Hi, I need you to design a palm-sized, solar-powered toy rover on four wheels, sold as a kit for ages eight and up. It's for the big toy brand we supply, 100,000 a year. They reopen our contract every year, so pick bought-in parts in common sizes that we can get from more than one maker. The child pushes everything together by hand, with no screws, glue or solder at home. Our line can deliver small units ready made.

It runs on sunlight only, no battery: 1.8 V and 0.08 W in full sun. On a hard, level floor it should do 75 to 120 mm/s, so it's fun to watch but doesn't shoot off the table. The child should be able to aim the panel by hand, at least 20 degrees of tilt in any direction and 300 degrees of turn, and it has to stay put without winding up or breaking its wires. The brand also wants a head that looks up and down, at least 60 degrees each way. In any pose it must fit in 110 x 60 x 80 mm (length, width, height). Aim for 26 g.

Kids are rough. The body has to take a 20 N press of a hand, and pushing the rover along the floor mustn't wreck the drive. If someone yanks the panel it should come off below 10 N instead of snapping. It will be taken apart and rebuilt, call it ten times, and left on hot windowsills at 60 °C. It also has to pass EN 71-1, so watch the edges.

## Design

## What 0.08 W leaves for the wheels

Full sun brings about 1,000 W/m². A panel of 37 x 28.5 mm catches 1.05 W, so 0.08 W asks for 8% efficiency, which small epoxy panels give. A 6 x 12 mm coreless motor with a low-current winding takes 1.8 V at 45 mA. I count on 8,000 rpm and 0.03 mN m from it.

I expect about 31 g, or 0.30 N. With an assumed drag of 5% of the weight, the rover needs 0.015 N at the rims. The wheels are 14.6 mm in diameter.

- Straight on the axle, the motor gives 0.03 mN m / 7.3 mm = 0.004 N. It stalls.
- At 67.6:1 the axle turns at 118 rpm, or 90 mm/s. At 60% efficiency the rims get 0.03 x 67.6 x 0.6 / 7.3 = 0.17 N.

Grip is the real limit. With half the weight on the driven wheels and a friction of 0.3, they pass on 0.045 N, still three times the drag.

Drag alone asks only 0.015 x 7.3 / (67.6 x 0.6) = 0.003 mN m of the motor, though. With 0.06 mN m at stall, it would then run near 15,000 rpm, or 170 mm/s.

## Main choices

| Question | Chosen | Alternative | Why it loses |
|---|---|---|---|
| Reduction | Crown gear and three spur pairs | Worm and one wheel | 68 teeth of module 0.4 make a 27 mm wheel, on an axle 7.3 mm above the floor. A worm may also lock when a child pushes the rover |
| Number of stages | 24:8, 26:9, 26:9, 27:10 | Leave out the last pair | 25:1 gives 244 mm/s, twice the limit |
| Panel | On a ball on a mast | Flat on the roof | With the sun 30° high, a flat panel gets 50% of its light; tilted 20° toward it, 77% |
| Push fits | Pegs on crush ribs | Plain tight pegs | 0.15 mm on a 2 mm peg is 7.5%, more than ABS stretches before it yields |

## A gearbox that fits under the roof

The motor lies lengthwise, 15.4 mm above the floor. Its 8-tooth pinion turns the crown gear, and the spur pairs step down to the rear axle. At motor stall the axle gets 2.4 mN m. That is 0.45 N on the last teeth, or about 2.5 MPa at their roots (0.45 / (1.5 x 0.4 x 0.3)). Acetal, which yields near 60 MPa, carries this easily. The jolt when a hand shoves the rover must still be worked out.

The case is also acetal, because the rear axle and the ends of the gears run on it. The gears turn on 1.0 mm steel pins pressed 3 mm into its deep half.

The price is ground clearance. The case round the output gear stands 0.45 mm off the floor, and 0.39 mm once the axle's play is taken up.

## A hand on the roof

Pressed with 20 N over the rear axle, each wheel carries 10 N at 11.5 mm outside its bearing. In a 1.5 mm axle that would make 115 N mm / 0.33 mm³ = 350 MPa, which hard-drawn C45 takes.

Close to one rear wheel, though, the same press puts nearly all 20 N on that wheel. A 1.5 mm axle would see up to 690 MPa there and bend, so both axles are 2.0 mm thick (230 N mm / 0.79 mm³ = 290 MPa, against some 500 MPa at yield). The output gear's hub has no room to grow beside the next gear. Its wall round the axle's seat is just under 0.6 mm, and must be tested for splitting.

Pressed at the seam between nose and middle, 14.6 N goes to the front axle, 12 mm ahead, so the seam bends with 175 N mm. Two pegs low on the seam and two high on it lie 17.8 mm apart, so each low peg is pulled with 4.9 N. I estimate 16 N of grip for each: three ribs, 9 N/mm, 2 mm long, friction 0.3.

## Aiming the panel without twisting its leads

A ball that spins freely would wind up the leads. I put two stopped joints in series. The mast turns 90° each way in the roof, to a key, and the tray turns 90° each way on the ball, to a stub. Together they give 360°.

The tray's collar snaps over a 9 mm ball and stops on the mast's neck at 30° of tilt. Tray and panel weigh about 0.06 N, some 8 mm above the ball, so at 30° they need 0.24 mN m to stay put. I estimate 6 mN m of friction.

A fork on the upper nose slides into a groove at the mast's foot as the nose is plugged on. It keeps the mast in when the panel is pulled, so the tray comes off first, at an estimated 7 N.

The head has two sprung lugs that snap on a T-shaped neck. From its usual pose, 4° below level, it swings 95° down and 76° up, until it meets the nose.

## Pieces and how they are made

At 100,000 kits a year, and 400,000 wheels, moulding suits every plastic piece. It asks for even walls of about 1 mm, draft, and partings that run through the pegs where possible.

| Pieces | Material | Process |
|---|---|---|
| Upper and lower nose, cover, belly, tail, two fins, four wheels | ABS | Injection moulding |
| Two mast halves, tray, neck, head | ABS | Injection moulding |
| Gear case, lid, five gears | Acetal | Injection moulding |
| Two axles, the same front and rear | Steel C45, nickel plated | Cold heading, knurled |
| Three gear pins | Steel C45, nickel plated | Cut from wire, knurled |
| Two spring terminals | Spring steel, nickel plated | Coiled |
| Motor, panel | – | Bought |

The windscreen, lamps, intakes and the round lobes under the belly are there for looks.

## Two leads and no plugs

The panel's red and black leads pass through slotted grips in the tray, the hollow ball and the mast. Each then goes under a cleat on the gear case, which takes its pull, and between the coils of a spring terminal. Our line solders the motor's leads to the same springs. Swapping the panel's leads reverses the rover, and shade stops it.

## Build and service

1. Our line closes the gear unit: axle and output gear, gears, motor, lid, springs.
2. The panel clips into the tray. Its leads are laid in the open mast, the mast is closed, and the tray snaps on.
3. The gear unit stands in the belly. The mast drops into the cover, and the cover goes on.
4. The leads go into their springs, in reach ahead of the cover.
5. The front axle lies in the lower nose, and the upper nose is hung on and swung down. Neck and head follow. The nose plugs on and locks the mast.
6. Tail, fins and wheels go on last.

To open it, the child pulls the nose and the rear wheels off, slips the panel's leads out of their springs and cleats, and prises the cover up at two nail notches.

## Check against the brief

| Target | Verdict |
|---|---|
| 1.8 V, 0.08 W, no battery | Met by the panel's rating |
| 75 to 120 mm/s | Missed on paper: 170 mm/s under drag alone, and 90 mm/s only at 0.03 mN m. It needs a slower winding, which runs near 9,000 rpm under that drag (100 mm/s), and then a test |
| 300° of turn | Met: 360° between stops |
| 20° of tilt | To be tested. 30° in general, about 25° where the stub meets the collar early. With the head swung up and a tray corner over it, they clear by under 0.5 mm at 20° and touch beyond |
| Head 60° each way | Met: 99° down and 72° up from level |
| 110 x 60 x 80 mm in any pose | Met: about 93 x 51 x 68 mm |
| 26 g | Missed: about 31 g estimated. Saving 5 g would take about a fifth of the plastic, from walls of only 1 mm. Can the brand accept 31 g? |
| 20 N press | To be tested. On paper the axles hold even close to a rear wheel, at 290 MPa. The seam holds on paper for a press on the centreline (one to the side isn't worked out yet), and the gear case is then close to the floor. The output gear's thin hub may split |
| Pushed by hand | To be tested: the train runs backward, but 0.2 m/s spins the motor at 17,700 rpm |
| Panel off below 10 N | To be tested; 7 N estimated, without the leads, which must slip free too |
| Panel stays put, wires unbroken | To be tested: 6 mN m of friction against 0.24, but the leads' bending life is unknown |
| Built by hand | To be tested: at 16 N each, the nose's four pegs take some 60 N. If a child can't, the ribs must be lower |
| Ten rebuilds | To be tested: crush ribs yield at the first fit and may loosen |
| 60 °C | To be tested: the sprung ABS joints will relax somewhat |
| EN 71-1 | To be tested; the fins' edges are rounded by 0.3 mm |
| Common bought parts | Open: the motor's size is common, but its winding needs a second maker, and so does the 37 x 28.5 mm panel |

Two more weak spots: the low belly keeps the rover off carpet, and a hard sideways shove on the tray can press on a lead where it enters the ball. How far the collar gives must be worked out, and the cup eased if it pinches.

design.py (build123d, millimetres) builds the pieces and their assembly, and ends with product, the parts list, where each made piece names the folder of its shop programs. Its other words: bodies: what moves as one, the first standing still; joins: how the copies of a body hold; joints: a tree, each at 0 in the pose drawn; holds_by: the pair that keeps a setting, or hand, or load; stops: copies that meet at the end of a range; couples: gears, screws, belts and cables; rolls: how it runs on the floor; cables: drawn only; order: each copy with the way it comes from, and how far; show: about six seconds of the product at work; along: threaded on before the wire is fixed; yearly: how many are made in a year; spec: the ratings, loads, sizes and flows of such a product; turn: leaves its place by turning; drives: what moves each axis. Part 1 of 2:

FILE: design.py
"""Solar rover: the four-wheeled build of a push-together toy kit. x runs from nose to tail, and the nose seam is x = 0."""

from functools import cache
from math import acos, cos, degrees, pi, radians, sin, sqrt, tan

from build123d import *


# All mouldings
WALL = 1.0
THIN = 1.0  # ribs and bosses
DRAFT = 1.0
LEAN = tan(radians(DRAFT))
LEAD_IN = 0.3
PEG_D, PEG_LENGTH = 2.0, 2.8  # body pegs
CRUSH, RIB_ROOM = 0.15, 0.1  # a peg's interference on the ribs of its socket and its play between them, on the diameter
RIB_LAND = 0.05  # taken off a rib's crest. A rib yields at about 9 N a millimetre, which keeps the boss under 20 MPa
POST_D, SOCKET_D = 2.8, 4.0  # posts that carry the pegs, and the bosses that take them
SHELL_LEAN = tan(radians(0.7))  # draft of the seams
SEAM_EDGE = 0.35
FAR = 60  # reach of cutting bodies

# Wheels and axles
WHEEL_D, LUGS, GROOVE_D, GROOVE_DEPTH = 14.6, 20, 1.5, 0.45
WHEEL_OUTSIDE = 25  # from the middle to the rim's face
TREAD_WIDTH, TREAD_CROWN = 4.6, 0.15
RIM_D, RIM_BORE, RIM_HEIGHT, RIM_DEPTH, RIM_STEP = 9.8, 8.2, 0.7, 3.0, 0.4
HUB_D, HUB_SUNK, HUB_INSIDE = 4.2, 2.2, 17.9  # pressed right home, the front hubs still stand clear of the nose
SPOKES, SPOKE_WIDTH, SPOKE_DEPTH = 3, 1.5, 1.5
TYRE_CORE = (4.65, 5.85, 3.5)  # ring cored out of the back: radii and depth
AXLE_D, AXLE_LENGTH, AXLE_PLAY, AXLE_ROOM = 2.0, 43, 0.12, 0.5  # play in a bearing, and room in a wall that it only passes
AXLE_SEAT_D, AXLE_COLLAR_D, AXLE_COLLAR = 2.3, 2.9, 0.6  # the output gear's seat, and the collar that it is pressed up to
AXLE_Z = WHEEL_D / 2
FRONT_X, REAR_X = -12, 32.3

# Upper nose
NOSE_RIM = 7.9
NOSE_PLAN = [(-29.1, 0), (-28.7, 4.9), (-27.7, 9), (-26.1, 12.4), (-23.3, 14.2), (-19.2, 15.7), (-14.5, 16.8), (-7.5, 17.6), (0, 17.8), (4, 17.8)]
FENDER_ROWS = [(7.9, 29.1, 17.85), (10.5, 28.85, 17.78), (13, 27.7, 17.7), (15, 26.1, 17.56), (16.6, 24.2, 17.3), (18, 21.8, 16.6), (19.1, 18.6, 14.5), (19.7, 14.6, 10.5), (19.95, 11, 6)]  # height, length, half width
CABIN_PLAN = [(-28.8, 0), (-28.4, 3.3), (-27.3, 6.1), (-25.6, 8.3), (-23.2, 9.8), (-19, 11), (-10, 11.5), (0, 11.6), (4, 11.6)]
CABIN_TOP, CABIN_TIP_LEAN, CABIN_SIDE_LEAN, ROOF_EDGE = 31, 1.2, 3.6, 1.2
CABIN_PROFILE = [(-29.4, 9.5), (-28.2, 13.4), (-26.3, 17.1), (-22.3, 21.9), (-15.5, 26.1), (-8, 28.2), (0, 28.9), (4, 28.95)]
CABIN_BLEND = 1.2  # into the fenders
SCREEN_DEPTH, SCREEN_CORNER, SCREEN_EDGE = 0.4, 0.8, 0.15
SCREEN_FRONT = [(0, 13.3), (2.2, 13.8), (3.9, 15), (5.2, 17), (6.1, 19.5), (6.7, 22.5), (7, 26), (7.1, 31)]  # half width, height
SCREEN_PLAN = [(-31, 7.2), (-1.8, 5.9), (-3, 2.5), (-7.7, 2.1)]  # ends in the roof's tongue
PORT_SIDE, PORT_TOP = 2.4, 15.9  # square port in the bonnet
SLOT_WIDTH, SLOT_Z = 6, (9.5, 10.9)  # window in the bumper, filled by the lower nose's hook
LAMP_RECESS = [(4.2, 6.9), (12.9, 6.9), (11.6, 10.4), (11, 11), (7.3, 11.1)]  # across, height
LAMP_BACK, LAMP_SWEEP, LAMP_SILL = (-26.1, 10.3), 19, 8.6  # the back wall passes through the ball, swept in plan
LAMP_Z, LAMP_BALL, LAMP_BAR, LAMP_BAR_LENGTH = 9.7, 2.1, 1.3, 5
NOSE_PEGS = [(-6, 12.8)]
TIE_Y, TIE_Z, TIE_LENGTH, TIE_PAD = 6.45, 25.7, 2.4, 2.3  # pegs into the cover at the top of the seam, and the pads that shut it there
FORK_Y, FORK_Z, FORK_HANGER = (2.7, 4.1), (21.9, 23.4), 1.3  # the fork that slides into the mast's groove
FORK_PRELOAD, FORK_RAMP = 0.25, 20  # a pip under each prong springs it up by this on the mast's flange, and holds the mast on its seat; the pip's slope
FORK_BARB, FORK_CREST, FORK_REACH = 0.4, 1.8, 3.2  # the barbs that close behind the groove, with their crests and the prongs' tips from the mast's axis
FRONT_BEARING_Y, BEARING_WIDTH = 12.6, 4.3  # the bearings reach in from the sides to here

# Lower nose
CHIN_Z, CHIN_WALL = 3, 1.1
CHIN_ROWS = [(CHIN_Z, 25.8, 15), (5.4, 27.5, 16.6), (NOSE_RIM, 28.8, 17.6)]
TUNNEL, TUNNEL_END = [(5.4, CHIN_Z), (2.8, 5.2)], -15
INTAKE, INTAKE_END = [(4.9, NOSE_RIM), (7.4, 6.4), (11.1, 6.5), (12.4, NOSE_RIM)], -22.7
HOOK_SUNK, HOOK_PLAY = 0.12, 0.16  # of the hook's face in the bumper's window
HOOK_POST = (-27.2, -25.8)
PLUG_Y, PLUG_LUG = 9.5, 3.8  # pegs into the belly

# Middle cover
COVER_END, WAIST_Z = 39.6, 13.5  # the sides are widest at the waist
SHOULDER = [(17.65, WAIST_Z), (17.55, 15.4), (17.35, 17), (16.8, 18.2), (15.5, 18.85), (13, 19.3), (9, 19.65), (0, 19.85)]
COVER_ROWS = [(-2, 17.7, 15.7, 19.7, 0.8), (9, 17.55, 16, 19.45, 1.1), (20, 16.9, 15.5, 19, 2.2), (31, 15.5, 13.8, 18.3, 5), (42, 13.3, 11.1, 17.3, 9)]  # x, half width outside and inside, height, tuck under the waist
SPINE_PLAN = [(-2, 10.4), (20, 9.9), (42, 8.0)]  # half widths at SPINE_FOOT
SPINE_FOOT, SPINE_LEAN = 16, 2.3
SPINE_PROFILE = [(-2, 28.9), (7, 28.5), (15, 27.3), (23, 25.1), (31, 22), (42, 16.6)]
SPINE_ROOM = [(-2, 7.8), (20, 7.6), (42, 6.6)]
SKIRT = [(5.9, 10.9), (COVER_END, 9.3)]  # lower edge
SKIRT_TAB = [(3.2, 2.9), (5.7, 6.6)]
WING_GROOVE, WING_GROOVE_Y = [(-2, 20.6), (19.4, 20)], 8.6  # groove along the foot of the spine
COVER_PEGS, COVER_PEG_Z, COVER_POST_TOP = [(13, 11.8), (23.5, 10.4)], 8.6, 18.2

# Belly
BELLY_PLAN = [(6.1, 17.35), (18, 16.7), (31, 14.9)]  # at the rim
BELLY_WALL, BELLY_FLOOR, BELLY_CREASE, BELLY_TUCK = 1.1, 3.8, 5.2, 0.65
BELLY_FRONT_Y, BELLY_REAR_Y, BELLY_REAR_FLOOR = 15.4, 12, 4.9
LOBE_X, LOBE_R, LOBE_CLEARANCE = 12.9, 10.2, 0.5
BELLY_HEEL = [(23.4, BELLY_FLOOR), (25.6, 2.2), (27.1, 2.2), (31.1, 6.2)]
BELLY_STERN = [(37, BELLY_REAR_FLOOR), (39.3, 8.6)]
NAIL_X, NAIL_DEPTH = (34.6, 37.6), 1  # notches in the rim, to prise the cover off

# Tail and fins
POD_INSIDE, POD_WAIST, POD_TOP = 6.8, 14.3, 16.1
POD_ROWS = [(8.9, 45, 11.7, 11), (10, 47.2, 12.5, 11.6), (11.8, 48.7, 13.3, 12.3), (POD_WAIST, 49.6, 13.8, 12.9)]  # height, end, half width at the seam and at the end
POD_CORNER = 1.5
TAIL_PLUG_Y, TAIL_PEG_D = 9.6, 3
FIN_PLAN = [(41, 9.8), (41.9, 17.4), (43.9, 22.9), (52.9, 22.6), (52.9, 7.3), (46.3, 7)]
FIN_Z, FIN_THICKNESS, FIN_EDGE = 20.1, 1.4, 0.3
PYLON_SIDE = [(40.1, POD_TOP), (40.2, 17.2), (43.6, FIN_Z), (48.8, FIN_Z), (47.3, 18), (47.1, POD_TOP)]
PYLON_Y, PYLON_SPLAY, SOLE = (8.2, 12.7), 1.5, 1.0
FIN_TAB, FIN_TAB_AT, FIN_POCKET = (4.4, 3.2, 3), (43.9, 9.8), 5

# Neck and head
NECK_X, NECK_SEAT, NECK_D = -22.9, 18.2, 4.7
NECK_SPIGOT, NECK_FOOT = 3.4, 14.2
PIVOT_Z, BARREL_D, BARREL_LENGTH, BARREL_DOME = 28, 5, 10.8, 0.6  # the barrel's ends are shallow cones, which lead the head's pins in
PIVOT_D, PIVOT_LENGTH, PIVOT_PLAY, PIVOT_LAND = 1.8, 0.4, 0.15, 0.25  # pins of the head's lugs, and the land round their bores
PINCH = 0.4  # the lugs spring apart by this on those lands, which holds the head
HEAD_WIDTH, HEAD_HEIGHT, HEAD_CHAMFER, HEAD_EDGE = 19.8, 10, 1.7, 0.7
HEAD_FACE, HEAD_BACK, HEAD_UNDER = -8.2, 3.7, 3.5  # from the pivot
BROW_LENGTH, BROW_DROP, BROW_THICKNESS = 2.8, 2.9, 1.35
EYE_SPACING, EYE_Z, EYE_D, LENS_D, LENS_EDGE, EYE_DEPTH = 10, 7.8, 6.3, 4.3, 0.4, 1.1
LUG_D, LUG_THICKNESS = 4.8, 1.1
LUG_SLOT, LUG_BLEND = 1.0, 1.2  # each lug runs up to the roof between two slots in the floor
HEAD_NOD, HEAD_RANGE = 4, (-95, 76)  # it is set a little below level, and swings until it meets the bonnet or the windscreen

# Mast, tray and panel
MAST_X, MAST_SEAT, MAST_D, MAST_NECK_D = 7.1, 27, 9.1, 5.8
MAST_SHOULDER, MAST_THROAT = 38, 41.6
MAST_BORE, MAST_PLAY, SEAT_UNDER = 7, 0.2, 23.85  # bearing in the cover
MAST_SPIGOT_D, MAST_HOLE = MAST_BORE - MAST_PLAY, MAST_D + MAST_PLAY
MAST_FOOT, MAST_FLANGE, MAST_GROOVE_D = 20.8, 21.8, 5.2  # underside and top of the flange, and the groove above it
MAST_PEGS, MAST_PEG_D, MAST_BOSS_D = (30, 35.6), 1.5, 3.4
SWIVEL, KEY_ANGLE, KEY_HEIGHT = 90, 24, 1.3  # the key under the mast's shoulder
BALL_Z, BALL_D, PANEL_TILT = 48.6, 9, 30
STUB_WIDTH, STUB_Z, STUB_REACH = 2, (1, 2), 5.15  # the stub on the ball that ends the panel's turn, from the ball's centre
COLLAR_D, COLLAR_Z, COLLAR_SLIT, COLLAR_SLIT_TOP = 13, 45.2, 2.4, 51.5
COLLAR_BORE = 2 * ((MAST_NECK_D / 2 + (BALL_Z - COLLAR_Z) * sin(radians(PANEL_TILT))) / cos(radians(PANEL_TILT)) + 0.02)  # its rim stops on the mast's neck
COLLAR_BARB, LIP_LAND, LIP_Y = 0.25, 0.2, (1.6, 2.8)  # four lips under the ball's equator, and where the two fixed ones lie beside the slit
JAW_ROOT, JAW_GAP, JAW_ROOM = 65, 5.4, 1.8  # from this angle the collar's sides are free of the floor, as two jaws that end at a gap behind
COLLAR_BLEND = 1.0
JAW_PRELOAD = 0.18  # each jaw springs out by this at its lip
STOP_Y, STOP_PLAY = 3.3, 0.12  # a rib in each jaw, which the stub meets: its inner end, and its room round the ball
BRIDGE_REACH, CUP_D, WIRE_HOLE = 9.5, 5, 3.1  # the bridge over the collar, and its cup that rests on the ball
BACKSTOP_ROOT, BACKSTOP_TIP = 4.2, 0.95  # the finger between the jaws: the radius of its inner face at the bridge, and its thickness at the rim
CUP_RISE = 0.9  # the cup stands this far above the floor, so its ring keeps its depth over the relief
CUP_RELIEF, CUP_FRONT, CUP_LAND = 1.2, -0.4, 0.5  # the cup stands off the ball by two leads' thickness ahead of this x, and behind it bears on a land at its outer edge
PANEL_LENGTH, PANEL_WIDTH, PANEL_EDGE, PANEL_DOME, PANEL_PLAY = 37, 28.5, 1.6, 1.1, 0.4
PANEL_Z, PAD_Y, PAD_D = 56.3, 11.5, 3
TRAY_Z, TRAY_HEIGHT, TRAY_CORNER = 53.2, 4, 1.2
TRAY_LENGTH, TRAY_WIDTH = PANEL_LENGTH + PANEL_PLAY + 2 * WALL, PANEL_WIDTH + PANEL_PLAY + 2 * WALL
CLIP_WIDTH, CLIP_TOP, CLIP_BARB, CLIP_SEAT = 5.8, 60, 0.7, PANEL_Z + PANEL_EDGE + 0.5
CLIP_WINDOW = 22  # over this length a clip's wall is free of the floor
RELIEF_Y, RELIEF_WIDTH, RELIEF_DEPTH, RELIEF_FLARE = 5.5, 1.0, 2.6, 0.5  # the rear clip has the same slots
LEDGE_X, LEDGE_LENGTH = 14.5, 3.5  # ribs under the panel
GRIP_Y, GRIP_LENGTH, GRIP_SQUEEZE = 8.8, 3.4, 0.1  # slotted ribs that take the pull of the leads off the pads

# Gear train, 24/8 x 26/9 x 26/9 x 27/10 = 67.6 to 1, in the case's frame (x, height, and depth from the split)
MODULE, PRESSURE_ANGLE = 0.4, 20
MOTOR_TEETH, CROWN_TEETH, PINION_TEETH, WHEEL_TEETH, LAST_TEETH, OUTPUT_TEETH = 8, 24, 9, 26, 10, 27
# Shift, addendum and dedendum, in modules. The wheels' tips are long, so the teeth stay in contact when the play of the bores is taken up.
TOOTH_FORMS = {MOTOR_TEETH: (0.4, 0.85, 1.25), PINION_TEETH: (0.45, 0.9, 1.35), WHEEL_TEETH: (-0.45, 1.05, 1.15), LAST_TEETH: (0.4, 0.9, 1.3), OUTPUT_TEETH: (-0.4, 1.05, 1.15)}
BACKLASH = 0.18  # in modules, off the wheels' teeth
STAGE, LAST_STAGE = MODULE * (PINION_TEETH + WHEEL_TEETH) / 2, MODULE * (LAST_TEETH + OUTPUT_TEETH) / 2
THIRD_WAY, SECOND_WAY, CROWN_WAY = 127, 200, 139  # from each shaft to the one that drives it
OUTPUT_AT = Vector(REAR_X, AXLE_Z)
THIRD_AT = OUTPUT_AT + Vector(LAST_STAGE, 0).rotate(Axis.Z, THIRD_WAY)
SECOND_AT = THIRD_AT + Vector(STAGE, 0).rotate(Axis.Z, SECOND_WAY)
CROWN_AT = SECOND_AT + Vector(STAGE, 0).rotate(Axis.Z, CROWN_WAY)
MOTOR_DEPTH, CROWN_DEPTH, SECOND_DEPTH, THIRD_DEPTH, OUTPUT_DEPTH = 1.2, -2.1, 0.6, 2.7, 4.9
CROWN_DISC, CROWN_TIPS, CROWN_LENGTH, CROWN_RADII = 1, 1.9, 4.5, (4.6, 5.4)
FACE, PINION_FACE, OUTPUT_HUB_D, OUTPUT_HUB = 1.5, 2.5, 3.4, 3
SHAFTS = [(CROWN_AT, CROWN_DEPTH, CROWN_LENGTH), (SECOND_AT, SECOND_DEPTH, FACE + PINION_FACE), (THIRD_AT, THIRD_DEPTH, FACE + PINION_FACE)]  # with each gear's back and length
PIN_D, PIN_LENGTH, PIN_SEAT, PIN_PLAY, END_FLOAT = 1.0, 9, 3, 0.1, 0.2  # the pins stand fast in the case, and the gears run on them
MOTOR_D, MOTOR_LENGTH, MOTOR_NOSE, SHAFT_D, SHAFT_OUT = 6, 12, 2.2, 0.8, 4  # coreless motor, size 6 x 12
MOTOR_FACE = CROWN_AT.X - 7.9
PINION_GAP, PINION_COLLAR, PINION_LENGTH = 1, 1, 3.8  # the shaft stops on the floor of the pinion's blind bore
KNURL_FIT, PINION_FIT = 0.05, 0.03  # interference of a bore under the crests of its knurl, and of the pinion's precision bore on the ground shaft

# Gear case, of acetal as it bears the axle and the ends of the gears
CASE_WALL = 0.9
SPLIT_Y, CASE_DEPTH, LID_DEPTH = 2.4, 8.3, 3.5
CASE_FRONT, CASE_UNDER, CASE_TOP = MOTOR_FACE - MOTOR_LENGTH - CASE_WALL - END_FLOAT, 8.2, CROWN_AT.Y + MOTOR_D / 2 + CASE_WALL + 0.3
CASE_PEGS, CASE_PEG_D, CASE_BOSS_D = [(-1.8, 10), (10.4, 10), (23.2, 19.1), (36, 15.2)], 1.6, 3.6
CASE_ROUNDS = [(CROWN_AT, 6.7), (SECOND_AT, 6.7), (OUTPUT_AT, 6.85), (Vector(CASE_PEGS[-1]), CASE_BOSS_D / 2), (THIRD_AT, 6.7)]
PIN_BOSS_D, LID_BOSS_D = 3, 2.6  # the lid's bosses pass beside the next wheel
CRADLES, LEAD_SLOT = (-0.4, 6.2), 3.6
TUBE_D, TUBE_BORE, BEARING_LENGTH = 4.2, 2.6, 2.8
STUD_X, STUD = 6.6, (3, 2.6, 2.6)
CLEAT_X, CLEAT_LENGTH, CLEAT_REACH = -3.2, 2.4, 3  # a cleat on each half takes the pull of a panel lead off its spring
TERMINAL_AT, TERMINAL_D, TERMINAL_WIRE, TERMINAL_COILS, TERMINAL_SEAT = (-2.4, 12.8), 3, 0.4, 13, 2  # they stand ahead of the cover, in reach until the nose goes on
WIRE_D, TERMINAL_Y = 0.6, 10.3  # the leads, and where a panel lead's bare end lies between the coils
TERMINAL_LENGTH = (TERMINAL_COILS + 1) * TERMINAL_WIRE


def figure(plane, points, radius=0):
    """A polygon on a plane, with rounded corners if a radius is given."""
    with BuildSketch(plane) as sketch:
        Polygon(*points, align=None)
        if radius:
            fillet(sketch.vertices(), radius)
    return sketch.sketch


def curved(plane, curve, *corners):
    """A spline, closed by straight lines through the corners."""
    with BuildSketch(plane) as sketch:
        with BuildLine():
            Spline(*curve)
            Polyline(curve[-1], *corners, curve[0])
        make_face()
    return sketch.sketch


def level(z):
    return Plane.XY.offset(z)


def both_sides(half):
    """Points (x, y) of one side, continued round the other."""
    return [(x, -y) for x, y in reversed(half) if y] + list(half)


def both_hands(half):
    """Points (y, z) of one side, continued round the other."""
    return [(-y, z) for y, z in reversed(half) if y] + list(half)


def across(points, y0=-FAR, y1=FAR):
    """A side outline, extruded from y0 to y1."""
    with BuildPart() as part:
        extrude(figure(Plane.XZ.offset(-y0), points), y1 - y0, dir=(0, 1, 0))
    return part.part


def along(points, x0, x1):
    """A front outline, extruded from x0 to x1."""
    with BuildPart() as part:
        extrude(figure(Plane.YZ.offset(x0), points), x1 - x0, dir=(1, 0, 0))
    return part.part


def block(xs, ys, root, tip, draft=DRAFT):
    """A block that has these sizes at the height of its root and narrows toward its tip."""
    (x0, x1), (y0, y1), less = sorted(xs), sorted(ys), abs(tip - root) * tan(radians(draft))
    with BuildPart() as part:
        loft([figure(level(z), [(x0 + s, y0 + s), (x1 - s, y0 + s), (x1 - s, y1 - s), (x0 + s, y1 - s)]) for z, s in ((root, 0), (tip, less))], ruled=True)
    return part.part


def about(middle, size):
    return middle - size / 2, middle + size / 2


def turned(profile, at=(0, 0)):
    """A profile (radius, height), revolved about an upright axis."""
    with BuildPart() as part:
        revolve(figure(Plane(origin=(*at[:2], 0), x_dir=(1, 0, 0), z_dir=(0, -1, 0)), profile), Axis((*at[:2], 0), (0, 0, 1)))
    return part.part


def post(at, d, tip, root, draft=DRAFT):
    """A round post with diameter d at its tip, which widens toward its root."""
    return turned([(0, tip), (d / 2, tip), (d / 2 + abs(root - tip) * tan(radians(draft)), root), (0, root)], at)


def peg(at, d, root, tip, lead=LEAD_IN):
    """A straight peg with a lead-in."""
    outward = lead if tip > root else -lead
    return turned([(0, root), (d / 2, root), (d / 2, tip - outward), (d / 2 - lead * 0.7, tip), (0, tip)], at)


def bore(at, d, mouth, floor, lead=0.2):
    """A straight hole with a lead-in."""
    inward = lead if floor > mouth else -lead
    return turned([(0, mouth), (d / 2 + lead, mouth), (d / 2, mouth + inward), (d / 2, floor), (0, floor)], at)


def rib(mouth, floor):
    """A crush rib with its crest on the z axis and its root toward +x. It rises from the mouth of its hole."""
    inward = 2 * LEAD_IN if floor > mouth else -2 * LEAD_IN
    with BuildPart() as part:
        loft([figure(level(z), [(back, 0), (1, (back - 1) * tan(radians(30))), (1, (1 - back) * tan(radians(30)))]) for z, back in ((mouth, LEAD_IN), (mouth + inward, 0), (floor, 0))], ruled=True)
    return part.part


def socket(at, d, mouth, floor):
    """A hole for a round peg of that diameter. Three crush ribs take up the scatter of the sizes, so the boss doesn't split."""
    with BuildPart() as part:
        add(bore(at, d + RIB_ROOM, mouth, floor))
        with Locations(at), PolarLocations((d - CRUSH) / 2 - RIB_LAND, 3):
            add(rib(mouth, floor), mode=Mode.SUBTRACT)
        add(post(at, d - CRUSH, floor, mouth, 0))  # the ribs' lands lie on one diameter, which a plug gauge checks
    return part.part


def tab_socket(at, size, mouth, floor):
    """A pocket for an oblong tab of that size, with a crush rib on each wall."""
    with BuildPart() as part:
        add(block(about(at[0], size[0] + RIB_ROOM), about(at[1], size[1] + RIB_ROOM), mouth, floor, 0))
        for width, start in zip(size, (0, 90)):
            with Locations(at), PolarLocations((width - CRUSH) / 2 - 2 * RIB_LAND, 2, start):
                add(rib(mouth, floor), mode=Mode.SUBTRACT)
        add(block(about(at[0], size[0] - CRUSH), about(at[1], size[1] - CRUSH), mouth, floor, 0))
    return part.part


def lengthwise(y, z):
    """Lays a shape that was built along z along x."""
    return Plane(origin=(0, y, z), x_dir=(0, 1, 0), z_dir=(1, 0, 0))


def crosswise(x, z):
    """Lays a shape that was built along z across the rover, its z toward -y."""
    return Plane(origin=(x, 0, z), x_dir=(1, 0, 0), z_dir=(0, -1, 0))


def pairs(places):
    return [(x, side * y) for x, y in places for side in (-1, 1)]


def under_profile(profile, depth=0):
    """All that lies under a roof line, or under its parallel at that depth."""
    line = Edge.make_spline([Vector(*p) for p in profile])
    steps = [k / 12 for k in range(13)]
    points = [line.position_at(t) + line.tangent_at(t).rotate(Axis.Z, -90) * depth for t in steps] if depth else [Vector(*p) for p in profile]
    with BuildPart() as part:
        extrude(curved(Plane.XZ, points, (points[-1].X, 0), (points[0].X, 0)), FAR / 3, both=True)
    return part.part


def nose_outline(z, length, half):
    """The plan of the nose at a height, drawn to that length and half width."""
    return curved(level(z), both_sides([(x * length / -NOSE_PLAN[0][0] if x < 0 else x, y * half / NOSE_PLAN[-1][1]) for x, y in NOSE_PLAN]))


@cache
def fenders(wall=0.0):
    """The low, wide part of the nose; with a wall, the room inside it."""
    (rim, length, half), top = FENDER_ROWS[0], FENDER_ROWS[-1][0]
    line = Edge.make_spline([Vector(row) for row in FENDER_ROWS])
    rows = [line.position_at(k / 15) for k in range(16)]
    with BuildPart() as part:
        loft([nose_outline(rim - 0.3 * wall + (z - rim) * (1 - 0.75 * wall / (top - rim)), l * (1 - 1.1 * wall / length), h * (1 - wall / half)) for z, l, h in rows])
    return part.part


@cache
def cabin(wall=0.0):
    """The high, narrow part of the nose; with a wall, the room inside it."""
    length, half = -CABIN_PLAN[0][0], CABIN_PLAN[-1][1]
    rows = ((NOSE_RIM + 1 - 2 * wall, 0, 0), (CABIN_TOP, CABIN_TIP_LEAN, CABIN_SIDE_LEAN))
    with BuildPart() as part:
        loft([curved(level(z), both_sides([(x * (1 - (tip + 1.3 * wall) / length) if x < 0 else x, y * (1 - (side + wall) / half)) for x, y in CABIN_PLAN])) for z, tip, side in rows], ruled=True)
        add(under_profile(CABIN_PROFILE, wall * (1 + SCREEN_DEPTH / WALL)), mode=Mode.INTERSECT)
        if not wall:
            fillet([e for e in part.edges() if e.bounding_box().size.X > 10 and e.center().Z > NOSE_RIM + 2], ROOF_EDGE)
    return part.part


def beside_seam(side):
    # All that lies before (-1) or behind (1) the nose seam, which opens upward for draft
    return across([(side * FAR, 0), (0, 0), (side * (CABIN_TOP + 1) * SHELL_LEAN, CABIN_TOP + 1), (side * FAR, CABIN_TOP + 1)])


def up_to_seam(body, side):
    """A body cut off at the nose seam, with a rounded edge there."""
    with BuildPart() as part:
        add(body)
        add(beside_seam(side), mode=Mode.INTERSECT)
        end = part.faces().filter_by(GeomType.PLANE).sort_by(Axis.X)[0 if side > 0 else -1]
        fillet(end.edges().sort_by(Axis.Z)[1:], SEAM_EDGE)
    return part.part


def lamp_plane(side):
    """The back wall of a lamp recess: the origin in the ball, z pointing forward."""
    sweep = radians(LAMP_SWEEP)
    return Plane(origin=(LAMP_BACK[0], side * LAMP_BACK[1], LAMP_Z), x_dir=(0, 0, 1), z_dir=(-cos(sweep), side * sin(sweep), 0))


def lamp_back(y, behind=0.0):
    return LAMP_BACK[0] + behind + (abs(y) - LAMP_BACK[1]) * tan(radians(LAMP_SWEEP))


def lamp_recess(side):
    """The recess, which opens into an intake under its sill, less the bar and ball of the lamp."""
    inner, outer = LAMP_RECESS[0][0] - 1, LAMP_RECESS[1][0] + 1
    with BuildPart() as part:
        for behind, top in ((0, CABIN_TOP), (2 * WALL, LAMP_SILL)):
            extrude(figure(Plane.XY, [(-FAR, side * inner), (lamp_back(inner, behind), side * inner), (lamp_back(outer, behind), side * outer), (-FAR, side * outer)]), top, dir=(0, 0, 1))
        add(along([(side * y, z) for y, z in LAMP_RECESS], -FAR, 0), mode=Mode.INTERSECT)
        with Locations(lamp_plane(side)):
            Sphere(LAMP_BALL / 2, rotation=(90, 0, 0), mode=Mode.SUBTRACT)
            with Locations((0, -side * LAMP_BAR_LENGTH / 2, 0)):
                Cylinder(LAMP_BAR / 2, LAMP_BAR_LENGTH, rotation=(90, 0, 90), mode=Mode.SUBTRACT)
    return part.part


def neck_pocket(grow=0.0, floor=NECK_SEAT):
    """The seat of the neck: round behind and open toward the bumper."""
    width = NECK_D + 0.5 + 2 * grow
    with BuildPart() as part:
        with BuildSketch(level(floor)):
            with Locations((NECK_X - FAR / 8, 0)):
                SlotCenterToCenter(FAR / 4, width)
        extrude(amount=CABIN_TOP - floor, taper=-DRAFT)
    return part.part


def axle_way(x, d):
    return crosswise(x, AXLE_Z) * post((0, 0), d, -WHEEL_OUTSIDE, WHEEL_OUTSIDE, 0)


def axle_slot(x, d):
    """A round-bottomed slot, open upward."""
    with BuildPart() as part:
        add(axle_way(x, d))
        add(block(about(x, d), about(0, 2 * WHEEL_OUTSIDE), AXLE_Z, WAIST_Z, -DRAFT))
    return part.part


def square_port():
    return block((-FAR, NECK_X - NECK_SPIGOT / 2 - 0.9), about(0, PORT_SIDE), PORT_TOP, PORT_TOP - PORT_SIDE, 0)


def bumper_slot():
    return block((-FAR, HOOK_POST[0]), about(0, SLOT_WIDTH), *SLOT_Z, 0)


def fork():
    # Two prongs on a hanger from the roof. They snap round the mast as the nose goes on, and give its swivel the friction
    (under, top), pip, front = FORK_Z, MAST_FLANGE - FORK_PRELOAD, -FORK_Z[0] * SHELL_LEAN - FORK_HANGER
    (inner, outer), tip, roof = FORK_Y, MAST_X + FORK_REACH, CABIN_PROFILE[-1][1] - WALL
    ramp, crest = (under - pip) / tan(radians(FORK_RAMP)), MAST_GROOVE_D / 2 - FORK_BARB
    with BuildPart() as prong:
        add(across([(front + 0.1, under), (MAST_X - ramp, under), (MAST_X, pip), (MAST_X + ramp, under), (tip, under + LEAD_IN), (tip, top - LEAD_IN), (MAST_X + ramp, top), (0.8, top), (front + 0.1, top + 1.4)]))
        extrude(figure(Plane.XY, [(front, inner), (MAST_X, inner), (MAST_X + ramp, crest), (MAST_X + FORK_CREST, crest), (tip, inner + LEAD_IN), (tip, outer), (front, outer)]), roof, dir=(0, 0, 1), mode=Mode.INTERSECT)
        add(post((MAST_X, 0), MAST_GROOVE_D + MAST_PLAY / 2, 0, roof, 0), mode=Mode.SUBTRACT)
    with BuildPart() as part:
        add(block((front - (roof - under) * LEAN, 1), about(0, 2 * (FORK_Y[1] + (roof - under) * LEAN)), roof, under))
        add(beside_seam(-1), mode=Mode.INTERSECT)
        add(prong.part)
        add(mirror(prong.part, Plane.XZ, mode=Mode.PRIVATE))
    return part.part


def make_upper_nose():
    with BuildPart() as screen:
        extrude(curved(Plane.YZ, both_hands(SCREEN_FRONT)), FAR, dir=(-1, 0, 0))
        extrude(figure(Plane.XY, both_sides(SCREEN_PLAN[::-1]), SCREEN_CORNER), FAR, dir=(0, 0, 1), mode=Mode.INTERSECT)
        add(under_profile(CABIN_PROFILE, SCREEN_DEPTH), mode=Mode.SUBTRACT)
    with BuildPart() as room:
        add(fenders(WALL))
        add(cabin(WALL))
        add(neck_pocket(THIN, NECK_FOOT), mode=Mode.SUBTRACT)  # boss of the neck
        inner, outer = NECK_D / 2 + THIN, LAMP_RECESS[1][0] + 3
        for side in (-1, 1):  # walls behind the lamps
            backing = figure(level(LAMP_SILL), [(-FAR, side * inner), (lamp_back(inner, THIN), side * inner), (lamp_back(outer, THIN), side * outer), (-FAR, side * outer)])
            extrude(backing, CABIN_TOP - LAMP_SILL, dir=(LEAN, 0, 1), mode=Mode.SUBTRACT)
        for at in pairs(NOSE_PEGS):
            add(post(at, POST_D, NOSE_RIM, CABIN_TOP, 0.6), mode=Mode.SUBTRACT)
        for side in (-1, 1):  # ribs that stand on the front axle
            add(block(about(FRONT_X, THIN), (side * FRONT_BEARING_Y, side * FAR), NOSE_RIM, CABIN_TOP, -0.6), mode=Mode.SUBTRACT)
            add(block((-TIE_PAD, FAR), (side * (TIE_Y - TIE_PAD / 2), side * FAR), TIE_Z - TIE_PAD / 2, CABIN_TOP, -0.6), mode=Mode.SUBTRACT)  # bosses of the upper pegs
    with BuildPart() as body:
        add(fenders())
        add(cabin())
        fillet(body.edges(Select.NEW), CABIN_BLEND)
    with BuildPart() as nose:
        add(up_to_seam(body.part, -1))
        add(screen.part, mode=Mode.SUBTRACT)
        fillet(nose.edges(Select.NEW), SCREEN_EDGE)
        add(room.part, mode=Mode.SUBTRACT)
        for at in pairs(NOSE_PEGS):
            add(peg(at, PEG_D, NOSE_RIM, NOSE_RIM - PEG_LENGTH))
        add(fork())
        gap = TIE_Z * SHELL_LEAN
        for side in (-1, 1):
            add(lengthwise(side * TIE_Y, TIE_Z) * peg((0, 0), TIE_PAD, -WALL, gap, 0.05))
            add(lengthwise(side * TIE_Y, TIE_Z) * peg((0, 0), PEG_D, gap, gap + TIE_LENGTH))
        add(axle_way(FRONT_X, AXLE_D + AXLE_PLAY), mode=Mode.SUBTRACT)
        add(neck_pocket(), mode=Mode.SUBTRACT)
        add(socket((NECK_X, 0), NECK_SPIGOT, NECK_SEAT, NECK_FOOT), mode=Mode.SUBTRACT)
        add(square_port(), mode=Mode.SUBTRACT)
        add(bumper_slot(), mode=Mode.SUBTRACT)
        for side in (-1, 1):
            add(lamp_recess(side), mode=Mode.SUBTRACT)
    return nose.part


def tunnel(grow=0.0):
    """The notch in the chin, which runs out toward the axle."""
    (foot, _), (crest, top) = TUNNEL
    slope = (foot - crest) / (top - CHIN_Z)
    with BuildPart() as part:
        add(along(both_hands([(crest + grow / 2, top + grow), (foot + 1.6 * grow + slope, CHIN_Z - 1)]), -FAR, 0))
        add(across([(-FAR, 0), (TUNNEL_END + 2 * grow + 6, 0), (TUNNEL_END + 2 * grow - 6, 2 * CHIN_Z + grow / 2), (TUNNEL_END - 12, 3 * CHIN_Z), (-FAR, 3 * CHIN_Z)]), mode=Mode.INTERSECT)
    return part.part


@cache
def chin(wall=0.0):
    """The tub of the lower nose; with a wall, the room inside it."""
    with BuildPart() as part:
        loft([nose_outline(z + 0.2 * wall, length - 1.1 * wall, half - wall) for z, length, half in CHIN_ROWS])
        add(across([(-FAR, CHIN_Z + wall), (-wall - (NOSE_RIM - CHIN_Z) * LEAN, CHIN_Z + wall), (-wall + 2 * LEAN, NOSE_RIM + 2), (-FAR, NOSE_RIM + 2)]), mode=Mode.INTERSECT)
        add(tunnel(wall), mode=Mode.SUBTRACT)
    return part.part


def intake(side):
    """A notch in the rim. Its outer side is swept like the lamp over it, so it leaves no knife edge on the wall."""
    with BuildPart() as part:
        for x in (NOSE_PLAN[0][0] - 1, INTAKE_END):
            outline = [(y + (LAMP_BACK[0] - x) * tan(radians(LAMP_SWEEP)) * (y > LAMP_BACK[1]), z) for y, z in INTAKE]
            add(figure(Plane.YZ.offset(x), [(side * y, z) for y, z in outline + [(outline[-1][0], NOSE_RIM + 1), (outline[0][0], NOSE_RIM + 1)]]))
        loft(ruled=True)
    return part.part


def hook():
    """The tab that fills the bumper's window, on its post. The upper nose is hung on it and swung down on to its pegs."""
    (front, back), (under, top), width = HOOK_POST, about(sum(SLOT_Z) / 2, SLOT_Z[1] - SLOT_Z[0] - HOOK_PLAY), SLOT_WIDTH - HOOK_PLAY
    _, length, half = FENDER_ROWS[1]
    with BuildPart() as part:
        extrude(nose_outline(under, length - HOOK_SUNK, half), top - under, dir=(0, 0, 1))
        add(block((-FAR, front + 0.1), about(0, width), under, top, 0), mode=Mode.INTERSECT)
        add(block((front - 0.1, back), about(0, width + 2 * (top - TUNNEL[1][1] - WALL / 2) * LEAN), TUNNEL[1][1] + WALL / 2, top))
    return part.part


def make_lower_nose():
    with BuildPart() as room:
        add(chin(CHIN_WALL))
        add(block((-FAR, HOOK_POST[0] + 0.3), about(0, SLOT_WIDTH + 1), 0, NOSE_RIM + 1), mode=Mode.SUBTRACT)  # ties the hook's post to the wall
        for at in pairs(NOSE_PEGS):
            add(post(at, SOCKET_D, NOSE_RIM, 0), mode=Mode.SUBTRACT)
        for side in (-1, 1):  # lower halves of the front bearings
            add(block(about(FRONT_X, BEARING_WIDTH), (side * FRONT_BEARING_Y, side * FAR), 0, NOSE_RIM), mode=Mode.SUBTRACT)
    with BuildPart() as nose:
        add(chin())
        add(room.part, mode=Mode.SUBTRACT)
        for at in pairs(NOSE_PEGS):
            add(socket(at, PEG_D, NOSE_RIM, NOSE_RIM - PEG_LENGTH - 0.2), mode=Mode.SUBTRACT)
        add(axle_slot(FRONT_X, AXLE_D + AXLE_PLAY), mode=Mode.SUBTRACT)
        add(hook())
        for side in (-1, 1):
            add(intake(side), mode=Mode.SUBTRACT)
            add(block((-WALL, 0), about(side * PLUG_Y, PLUG_LUG), NOSE_RIM, NOSE_RIM + PLUG_LUG / 2))
            add(lengthwise(side * PLUG_Y, NOSE_RIM) * peg((0, 0), PEG_D, -WALL / 2, PEG_LENGTH))
    return nose.part


def skirt_z(x):
    (x0, z0), (x1, z1) = SKIRT
    return z0 + (z1 - z0) * (x - x0) / (x1 - x0)


def shoulder_section(x, outside, inside, top, tuck, wall):
    """The cover's section without the spine. Outside it tucks in under the waist; inside it falls with draft."""
    (wide, _), (_, high), foot = SHOULDER[0], SHOULDER[-1], SKIRT_TAB[0][1] - 1
    half = outside + (inside - outside) * wall / WALL
    arch = both_hands([(y * half / wide, WAIST_Z + (z - WAIST_Z) * (top - wall - WAIST_Z) / (high - WAIST_Z)) for y, z in reversed(SHOULDER)])
    with BuildSketch(Plane.YZ.offset(x)) as sketch:
        with BuildLine():
            Spline(*arch, tangents=((0.04, 1), (0.04, -1)))
            toe = half + (WAIST_Z - foot) * LEAN if wall else half - tuck
            for side in (-1, 1):
                if wall:
                    Line((side * half, WAIST_Z), (side * toe, foot))
                else:
                    ThreePointArc((side * half, WAIST_Z), (side * (half - tuck * 0.34), (WAIST_Z + foot) / 2), (side * toe, foot))
            Line((-toe, foot), (toe, foot))
        make_face()
    return sketch.sketch


@cache
def shoulders(wall=0.0):
    with BuildPart() as part:
        loft([shoulder_section(*row, wall) for row in COVER_ROWS])
    return part.part


def boat(z, side, less=0.0):
    """A plan with a square bow and stern, and arcs for sides."""
    with BuildSketch(level(z)) as sketch:
        with BuildLine():
            for hand in (-1, 1):
                ThreePointArc(*[(x, hand * (y - less)) for x, y in side])
            for x, y in (side[0], side[-1]):
                Line((x, less - y), (x, y - less))
        make_face()
    return sketch.sketch


@cache
def spine(wall=0.0):
    with BuildPart() as part:
        if wall:
            loft([boat(SPINE_FOOT - 2, SPINE_ROOM, wall - WALL), boat(CABIN_TOP, SPINE_ROOM, wall - WALL + 0.6)], ruled=True)
        else:
            loft([boat(SPINE_FOOT - 2, SPINE_PLAN, -0.3), boat(CABIN_TOP, SPINE_PLAN, SPINE_LEAN)], ruled=True)
        add(under_profile(SPINE_PROFILE, wall), mode=Mode.INTERSECT)
        if not wall:
            fillet([e for e in part.edges() if e.bounding_box().size.X > 10 and e.center().Z > SPINE_FOOT + 2], ROOF_EDGE)
    return part.part


def cover_side():
    """The cover's side outline: the tab, the skirt and the tail seam."""
    seam = [(COVER_END - abs(z - WAIST_Z) * SHELL_LEAN, z) for z in (SKIRT[1][1], WAIST_Z, CABIN_TOP)]
    return across([(-1, SKIRT_TAB[0][1]), *SKIRT_TAB, SKIRT[0], *seam, (-1, CABIN_TOP)])


def sector(radius, z0, z1, angle):
    """A slice of a disc on the mast's axis, centred toward the tail."""
    with BuildPart() as part:
        revolve(figure(Plane.XZ.rotated((0, 0, -angle / 2)), [(0, z0), (radius, z0), (radius, z1), (0, z1)]), Axis.Z, angle)
    return part.part


def make_middle_cover():
    with BuildPart() as hump:
        add(up_to_seam(spine(), 1))
        for side in (-1, 1):
            add(across([*WING_GROOVE, (WING_GROOVE[1][0], 0), (WING_GROOVE[0][0], 0)], side * WING_GROOVE_Y, side * FAR), mode=Mode.SUBTRACT)
    with BuildPart() as room:
        add(shoulders(WALL))
        add(spine(WALL))
        add(across([(COVER_END - THIN + 0.1, 0), (FAR, 0), (FAR, CABIN_TOP), (COVER_END - THIN + 0.1 - CABIN_TOP * SHELL_LEAN, CABIN_TOP)]), mode=Mode.SUBTRACT)  # rear wall
        add(post((MAST_X, 0), MAST_HOLE + 2 * THIN, SEAT_UNDER, CABIN_TOP), mode=Mode.SUBTRACT)  # seat and bearing of the mast
        for side in (-1, 1):  # bosses for the pegs of the nose and the tail
            add(block((-FAR, TIE_LENGTH + 0.6 + WALL), (side * (TIE_Y - SOCKET_D / 2), side * FAR), SEAT_UNDER, CABIN_TOP, -0.6), mode=Mode.SUBTRACT)
            add(block((COVER_END - PEG_LENGTH - WALL - 0.4, FAR), (side * (TAIL_PLUG_Y - TAIL_PEG_D / 2 - THIN - 0.3), side * FAR), CABIN_TOP, POD_WAIST - TAIL_PEG_D / 2 - THIN), mode=Mode.SUBTRACT)
    with BuildPart() as cover:
        add(up_to_seam(shoulders(), 1))
        add(hump.part)
        add(cover_side(), mode=Mode.INTERSECT)
        add(room.part, mode=Mode.SUBTRACT)
        for at in pairs(COVER_PEGS):
            add(post(at, POST_D, COVER_PEG_Z, COVER_POST_TOP, 0.6))
            add(peg(at, PEG_D, COVER_PEG_Z, COVER_PEG_Z - PEG_LENGTH))
        for at in pairs([(REAR_X, TAIL_PLUG_Y)]):  # hold the gear case down by its axle tubes
            add(post(at, POST_D - 0.6, AXLE_Z + TUBE_D / 2 + 0.05, COVER_POST_TOP - 0.8, 0.6))
        add(block((COVER_END - 2 * WALL, FAR), about(0, CASE_DEPTH + LID_DEPTH + 0.8), 0, WAIST_Z - 1.5), mode=Mode.SUBTRACT)  # room for the gear case
        add(post((MAST_X, 0), MAST_HOLE, MAST_SEAT, CABIN_TOP), mode=Mode.SUBTRACT)
        add(bore((MAST_X, 0), MAST_BORE, MAST_SEAT, SEAT_UNDER, LEAD_IN), mode=Mode.SUBTRACT)
        track = MAST_SEAT - KEY_HEIGHT - MAST_PLAY
        with BuildPart(mode=Mode.SUBTRACT):  # track of the mast's key, with a lead-in at the edge of its floor
            add(post((MAST_X, 0), MAST_HOLE - 0.1, track, MAST_SEAT, 0))
            add(bore((MAST_X, 0), MAST_BORE - 0.1, track, SEAT_UNDER, 0.45))
            add(Pos(MAST_X, 0) * sector(MAST_HOLE, SEAT_UNDER, MAST_SEAT, 2 * SWIVEL + KEY_ANGLE), mode=Mode.INTERSECT)
        for side in (-1, 1):
            add(lengthwise(side * TIE_Y, TIE_Z) * socket((0, 0), PEG_D, TIE_Z * SHELL_LEAN - 0.02, TIE_LENGTH + 0.6), mode=Mode.SUBTRACT)
            add(lengthwise(side * TAIL_PLUG_Y, POD_WAIST) * socket((0, 0), TAIL_PEG_D, COVER_END, COVER_END - PEG_LENGTH - 0.2), mode=Mode.SUBTRACT)
    return cover.part


def under_skirt():
    return across([(-1, 0), (FAR, 0), (FAR, skirt_z(FAR)), (-1, skirt_z(-1))])


@cache
def tub(wall=0.0):
    """The belly without its lobes; with a wall, the room inside it."""
    rim, top = SKIRT[0][1], SKIRT[0][1] + 1
    bow = BELLY_PLAN[0][0]
    ends = lambda z: [(x + (wall + (rim - z) * LEAN) * way, y) for (x, y), way in zip(BELLY_PLAN, (1, 0, -1))]
    with BuildPart() as part:
        loft([boat(z, ends(z), wall + tuck) for z, tuck in ((0, BELLY_TUCK + 0.15), (BELLY_CREASE, BELLY_TUCK), (top, -0.1))], ruled=True)
        add(block((wall - (top - NOSE_RIM) * LEAN, bow + 2 * WALL), about(0, 2 * (BELLY_FRONT_Y - wall)), top, BELLY_FLOOR + wall))
        (x0, z0), (x1, z1) = BELLY_HEEL[-2:]
        heel = [(x - 1.35 * wall, z) for x, z in ((x0, z0), (x1 + (x1 - x0) * 2, z1 + (z1 - z0) * 2))]
        add(across([(x0 - 1.35 * wall, -1), *heel, (FAR, heel[1][1]), (FAR, -1)]), mode=Mode.SUBTRACT)
        with BuildPart(mode=Mode.ADD):
            add(block((BELLY_HEEL[1][0], COVER_END - wall), about(0, 2 * (BELLY_REAR_Y - wall)), top, BELLY_REAR_FLOOR + wall))
            (x0, z0), (x1, z1) = BELLY_STERN
            add(across([(x0 - 1.2 * wall, z0), (x0 - 1.2 * wall, 0), (FAR, 0), (FAR, top + 1), (x0 - 1.2 * wall + (x1 - x0) * (top + 1 - z0) / (z1 - z0), top + 1)]), mode=Mode.SUBTRACT)
        if wall:
            split(bisect_by=level(BELLY_FLOOR + wall))
    return part.part


def case_outline(less=0.0):
    """The gear case round its four gears."""
    with BuildSketch() as sketch:
        with BuildLine():
            turns = []
            for (a, ra), (b, rb) in zip(CASE_ROUNDS, CASE_ROUNDS[1:] + CASE_ROUNDS[:1]):
                turns.append((b - a).normalized().rotate(Axis.Z, -degrees(acos((ra - rb) / (b - a).length))))
            for k, (at, radius) in enumerate(CASE_ROUNDS):
                following, reach = CASE_ROUNDS[(k + 1) % len(CASE_ROUNDS)]
                ThreePointArc(*[at + way * (radius - less) for way in (turns[k - 1], (turns[k - 1] + turns[k]).normalized(), turns[k])])
                Line(at + turns[k] * (radius - less), following + turns[k] * (reach - less))
        make_face()
    return sketch.sketch


def case_opening():
    """The hole in the belly's floor for the housing of the output gear and its axle tubes."""
    with BuildPart() as part:
        add(block((SECOND_AT.X - 3.5, FAR), about(0, CASE_DEPTH + LID_DEPTH + 0.4), 0, WAIST_Z, -DRAFT))
        add(block(about(REAR_X, TUBE_D - 0.4), about(0, 2 * (BELLY_REAR_Y - BELLY_WALL) - 0.4), 0, WAIST_Z, -0.6))
    return part.part


def case_notch():
    """The notch in the belly's front wall for the motor's end."""
    return block((-1, BELLY_WALL + 0.5), about(0, CASE_DEPTH + LID_DEPTH + 0.4), CASE_UNDER - 0.2, WAIST_Z, -DRAFT)


def nail_notches():
    return block(NAIL_X, about(0, FAR), skirt_z(NAIL_X[1]) - NAIL_DEPTH, WAIST_Z, -DRAFT)

def make_belly():
    with BuildPart() as underside:
        with BuildSketch(Plane.XZ):
            Polygon((-1, -1), (FAR, -1), (FAR, BELLY_HEEL[1][1]), *BELLY_HEEL[1::-1], (-1, BELLY_FLOOR), align=None)
            with Locations((LOBE_X, LOBE_CLEARANCE + LOBE_R)):
                Circle(LOBE_R, mode=Mode.SUBTRACT)
        extrude(amount=FAR, both=True)
        span = [(x + reach, y) for (x, y), reach in zip(BELLY_PLAN, (-0.5, 0, 0.5))]
        loft([boat(-0.5, span, BELLY_TUCK + BELLY_WALL), boat(BELLY_FLOOR, span, BELLY_TUCK + BELLY_WALL + 0.1)], ruled=True)
    with BuildPart() as belly:
        add(tub())
        add(underside.part, mode=Mode.SUBTRACT)
        add(tub(BELLY_WALL), mode=Mode.SUBTRACT)
        floor = BELLY_FLOOR + WALL / 2
        for at in pairs(COVER_PEGS):
            add(post(at, PEG_D + 2 * BELLY_WALL, COVER_PEG_Z, floor))
            add(socket(at, PEG_D, COVER_PEG_Z, COVER_PEG_Z - PEG_LENGTH - 0.4), mode=Mode.SUBTRACT)
        for side in (-1, 1):  # sockets for the nose
            add(block((WALL / 2, PEG_LENGTH + 0.2 + BELLY_WALL), about(side * PLUG_Y, SOCKET_D + 0.3), floor, NOSE_RIM + SOCKET_D / 2))
            add(lengthwise(side * PLUG_Y, NOSE_RIM) * socket((0, 0), PEG_D, -0.05, PEG_LENGTH + 0.2), mode=Mode.SUBTRACT)
        add(block(about(STUD_X, STUD[0] + 2 * BELLY_WALL), about(SPLIT_Y - STUD[1] / 2, STUD[1] + 2 * BELLY_WALL), floor, CASE_UNDER))  # socket for the gear case
        add(tab_socket((STUD_X, SPLIT_Y - STUD[1] / 2), STUD[:2], CASE_UNDER, CASE_UNDER - STUD[2] - 0.3), mode=Mode.SUBTRACT)
        add(case_notch(), mode=Mode.SUBTRACT)
        add(case_opening(), mode=Mode.SUBTRACT)
        add(nail_notches(), mode=Mode.SUBTRACT)
        add(axle_slot(REAR_X, AXLE_D + AXLE_ROOM), mode=Mode.SUBTRACT)
        add(under_skirt(), mode=Mode.INTERSECT)
    return belly.part


def pod_outline(z, end, wide, narrow, side):
    back = abs(z - POD_WAIST) * LEAN
    seam, inside = COVER_END + back, POD_INSIDE + back
    with BuildSketch(level(z)) as sketch:
        Polygon((seam, side * inside), (end, side * inside), (end, side * narrow), (seam, side * wide), align=None)
        fillet(sketch.vertices().sort_by_distance((FAR, side * FAR, 0))[0], POD_CORNER)
    return sketch.sketch


def make_tail_carrier():
    _, end, wide, narrow = POD_ROWS[-1]
    with BuildPart() as tail:
        for side in (-1, 1):
            loft([pod_outline(*row, side) for row in POD_ROWS])
            loft([pod_outline(*POD_ROWS[-1], side), pod_outline(POD_TOP, end - 0.15, wide - 0.4, narrow - 0.4, side)], ruled=True)
        for z in (POD_TOP, SKIRT[1][1]):  # the wall between the pods
            add(block((COVER_END + 0.1, COVER_END + 1.7), about(0, 2 * POD_INSIDE + 1), POD_WAIST, z))
        for side in (-1, 1):
            x, y = FIN_TAB_AT[0], side * FIN_TAB_AT[1]
            add(tab_socket((x, y), FIN_TAB[:2], POD_TOP, POD_TOP - FIN_TAB[2]), mode=Mode.SUBTRACT)
            add(block(about(x, FIN_TAB[0] - CRUSH - 0.05), about(y, FIN_TAB[1] - CRUSH - 0.05), POD_TOP - FIN_TAB[2], POD_TOP - FIN_POCKET, 8), mode=Mode.SUBTRACT)
            add(lengthwise(side * TAIL_PLUG_Y, POD_WAIST) * peg((0, 0), TAIL_PEG_D, COVER_END + 0.5, COVER_END - PEG_LENGTH))
    return tail.part


def slab(outline, x0, x1):
    """A front outline (y, z) that narrows toward the tail, for draft."""
    less = (x1 - x0) * LEAN * 0.55
    narrow = [Vector(p) + Vector(*(less * (1 if k in plus else -1) for plus in ((0, 3), (0, 1)))) for k, p in enumerate(outline)]
    with BuildPart() as part:
        loft([figure(Plane.YZ.offset(x0), outline), figure(Plane.YZ.offset(x1), [tuple(p)[:2] for p in narrow])], ruled=True)
    return part.part


def make_right_fin():
    front, rear = PYLON_SIDE[0][0], FIN_PLAN[3][0]
    oblong = lambda ys, zs, lean=0: [(ys[0], zs[0]), (ys[1], zs[0]), (ys[1] + lean, zs[1]), (ys[0] + lean, zs[1])]
    with BuildPart() as plate:
        extrude(figure(level(FIN_Z - 1), FIN_PLAN, 0.6), FIN_THICKNESS + 2, dir=(0, 0, 1))
        add(slab(oblong((0, FAR), (FIN_Z, FIN_Z + FIN_THICKNESS + 0.05)), front, rear + 1), mode=Mode.INTERSECT)
        fillet([e for end in (0, -1) for e in plate.faces().sort_by(Axis.Z)[end].edges()], FIN_EDGE)
    with BuildPart() as pylons:
        for y in PYLON_Y:
            add(slab(oblong(about(y, WALL + 0.1), (POD_TOP + SOLE / 2, FIN_Z + 0.5), PYLON_SPLAY), front - 0.1, rear))
        add(slab(oblong((PYLON_Y[0] - WALL / 2 - 0.05, PYLON_Y[1] + WALL / 2 + 0.05), (POD_TOP - 0.03, POD_TOP + SOLE + 0.1)), front - 0.1, rear))
        (top_front, _), (top_rear, _) = PYLON_SIDE[2:4]
        add(across([*PYLON_SIDE[:3], (top_front, FIN_Z + 1), (top_rear, FIN_Z + 1), *PYLON_SIDE[3:]]), mode=Mode.INTERSECT)
    with BuildPart() as fin:
        add(plate.part)
        add(pylons.part)
        with BuildPart() as tab:
            add(block(about(FIN_TAB_AT[0], FIN_TAB[0]), about(FIN_TAB_AT[1], FIN_TAB[1]), POD_TOP + SOLE / 2, POD_TOP - FIN_TAB[2], 0))
            chamfer(tab.edges().group_by(Axis.Z)[0], LEAD_IN)
    return fin.part


def make_left_fin():
    with BuildPart() as fin:
        add(make_right_fin())
        mirror(about=Plane.XZ, mode=Mode.REPLACE)
    return fin.part


def neck_hollow():
    # The post is cored from behind
    return lengthwise(0, 0) * block(about(0, 1.6), (NECK_SEAT - PIVOT_Z + WALL, -BARREL_D / 2 - 0.6), NECK_D / 2, -0.6)


def make_neck():
    """Built about the head's pivot."""
    seat, end = NECK_SEAT - PIVOT_Z, BARREL_LENGTH / 2
    with BuildPart() as neck:
        add(crosswise(0, 0) * turned(both_sides([(BARREL_D / 2, end - BARREL_DOME), (PIVOT_D / 2 + PIVOT_LAND, end), (0, end)])))
        add(post((0, 0), NECK_D, seat, 0, 0))
        add(peg((0, 0), NECK_SPIGOT, seat, NECK_FOOT - PIVOT_Z))
        add(crosswise(0, 0) * post((0, 0), PIVOT_D, -FAR, FAR, 0), mode=Mode.SUBTRACT)
        add(neck_hollow(), mode=Mode.SUBTRACT)
    return neck.part


def head_outline(x, less):
    y, z0, z1, cut = HEAD_WIDTH / 2 - less, HEAD_UNDER + less, HEAD_UNDER + HEAD_HEIGHT - less, HEAD_CHAMFER - 0.6 * less
    half = [(y - cut * 0.7, z0), (y, z0 + cut * 0.7), (y, z1 - cut), (y - cut, z1)]
    return figure(Plane.YZ.offset(x), half + [(-y, z) for y, z in reversed(half)], HEAD_EDGE)


def lug_slot(side):
    # The opening in the head's floor that leaves a lug free to spring
    middle = side * (BARREL_LENGTH - PINCH + LUG_THICKNESS) / 2
    return lengthwise(0, 0) * block(about(middle, LUG_THICKNESS + 2 * LUG_SLOT + 0.3), (HEAD_UNDER - 0.1, HEAD_UNDER + 2 * WALL), HEAD_BACK + 1, HEAD_FACE + EYE_DEPTH + THIN, 0.6)


def lug(side):
    """A lug with its pin. Inside the head it goes on as a web, which hangs from the roof and the face."""
    inside, radius, wall = (BARREL_LENGTH - PINCH) / 2, LUG_D / 2, HEAD_FACE + EYE_DEPTH + THIN / 2
    under, pin = HEAD_UNDER + 0.1, (PIVOT_D - PIVOT_PLAY) / 2
    with BuildPart() as part:
        with BuildSketch(Plane.XZ.offset(-side * inside)) as outline:
            Circle(radius)
            Polygon((-radius, 0), (radius, 0), (radius, under + WALL), (wall, under + WALL), (wall, under), (-radius, under), align=None)
            fillet(outline.vertices().sort_by_distance((-radius, under))[0], LUG_BLEND)
        extrude(amount=-side * LUG_THICKNESS)
        add(lengthwise(0, 0) * block(about(side * (inside + LUG_THICKNESS / 2), LUG_THICKNESS), (under + 0.1, HEAD_UNDER + HEAD_HEIGHT - WALL / 2), radius, wall, -0.55))
        with BuildPart():  # the pin's underside is bevelled like the barrel's end
            add(crosswise(0, 0) * post((0, 0), 2 * pin, -side * inside, -side * (inside - PIVOT_LENGTH), 0))
            slope = BARREL_DOME / ((BARREL_D - PIVOT_D) / 2 - PIVOT_LAND)
            add(along([(side * (inside - PIVOT_LENGTH + rise * slope), -pin / 2 - rise) for rise in (-pin, pin)] + [(0, -2 * pin)], -FAR, FAR), mode=Mode.SUBTRACT)
    return part.part


def make_head():
    """Built about its pivot, and open at the back."""
    tip, top, slope = HEAD_FACE - BROW_LENGTH, HEAD_UNDER + HEAD_HEIGHT, LEAN * 0.7
    with BuildPart() as visor:
        loft([head_outline(tip - 1, BROW_THICKNESS), head_outline(HEAD_FACE, BROW_THICKNESS + 0.1)], ruled=True)
        add(across([(tip - 1, 0), (HEAD_FACE, 0), (HEAD_FACE, top - BROW_DROP - 1.2), (HEAD_FACE - 1, top - BROW_DROP - 0.1), (tip + 0.6, top - BROW_DROP), (tip - 1, top - BROW_DROP + 1.6)]))
    with BuildPart() as head:
        loft([head_outline(x, abs(x) * slope) for x in (tip, 0, HEAD_BACK)], ruled=True)
        fillet(head.edges().group_by(Axis.X)[0], 0.45)
        add(visor.part, mode=Mode.SUBTRACT)
        loft([head_outline(HEAD_BACK + 1, WALL), head_outline(HEAD_FACE + EYE_DEPTH + THIN, WALL + 0.15)], ruled=True, mode=Mode.SUBTRACT)
        with BuildSketch(Plane.YZ.offset(HEAD_FACE)):
            with Locations((-EYE_SPACING / 2, EYE_Z), (EYE_SPACING / 2, EYE_Z)):
                Circle(EYE_D / 2)
                Circle(LENS_D / 2, mode=Mode.SUBTRACT)
        extrude(amount=EYE_DEPTH, mode=Mode.SUBTRACT)
        fillet(head.edges().filter_by(GeomType.CIRCLE).filter_by(lambda e: abs(e.radius - LENS_D / 2) < 0.01).group_by(Axis.X)[0], LENS_EDGE)
        for side in (-1, 1):
            add(lug_slot(side), mode=Mode.SUBTRACT)
            add(lug(side))
    return head.part
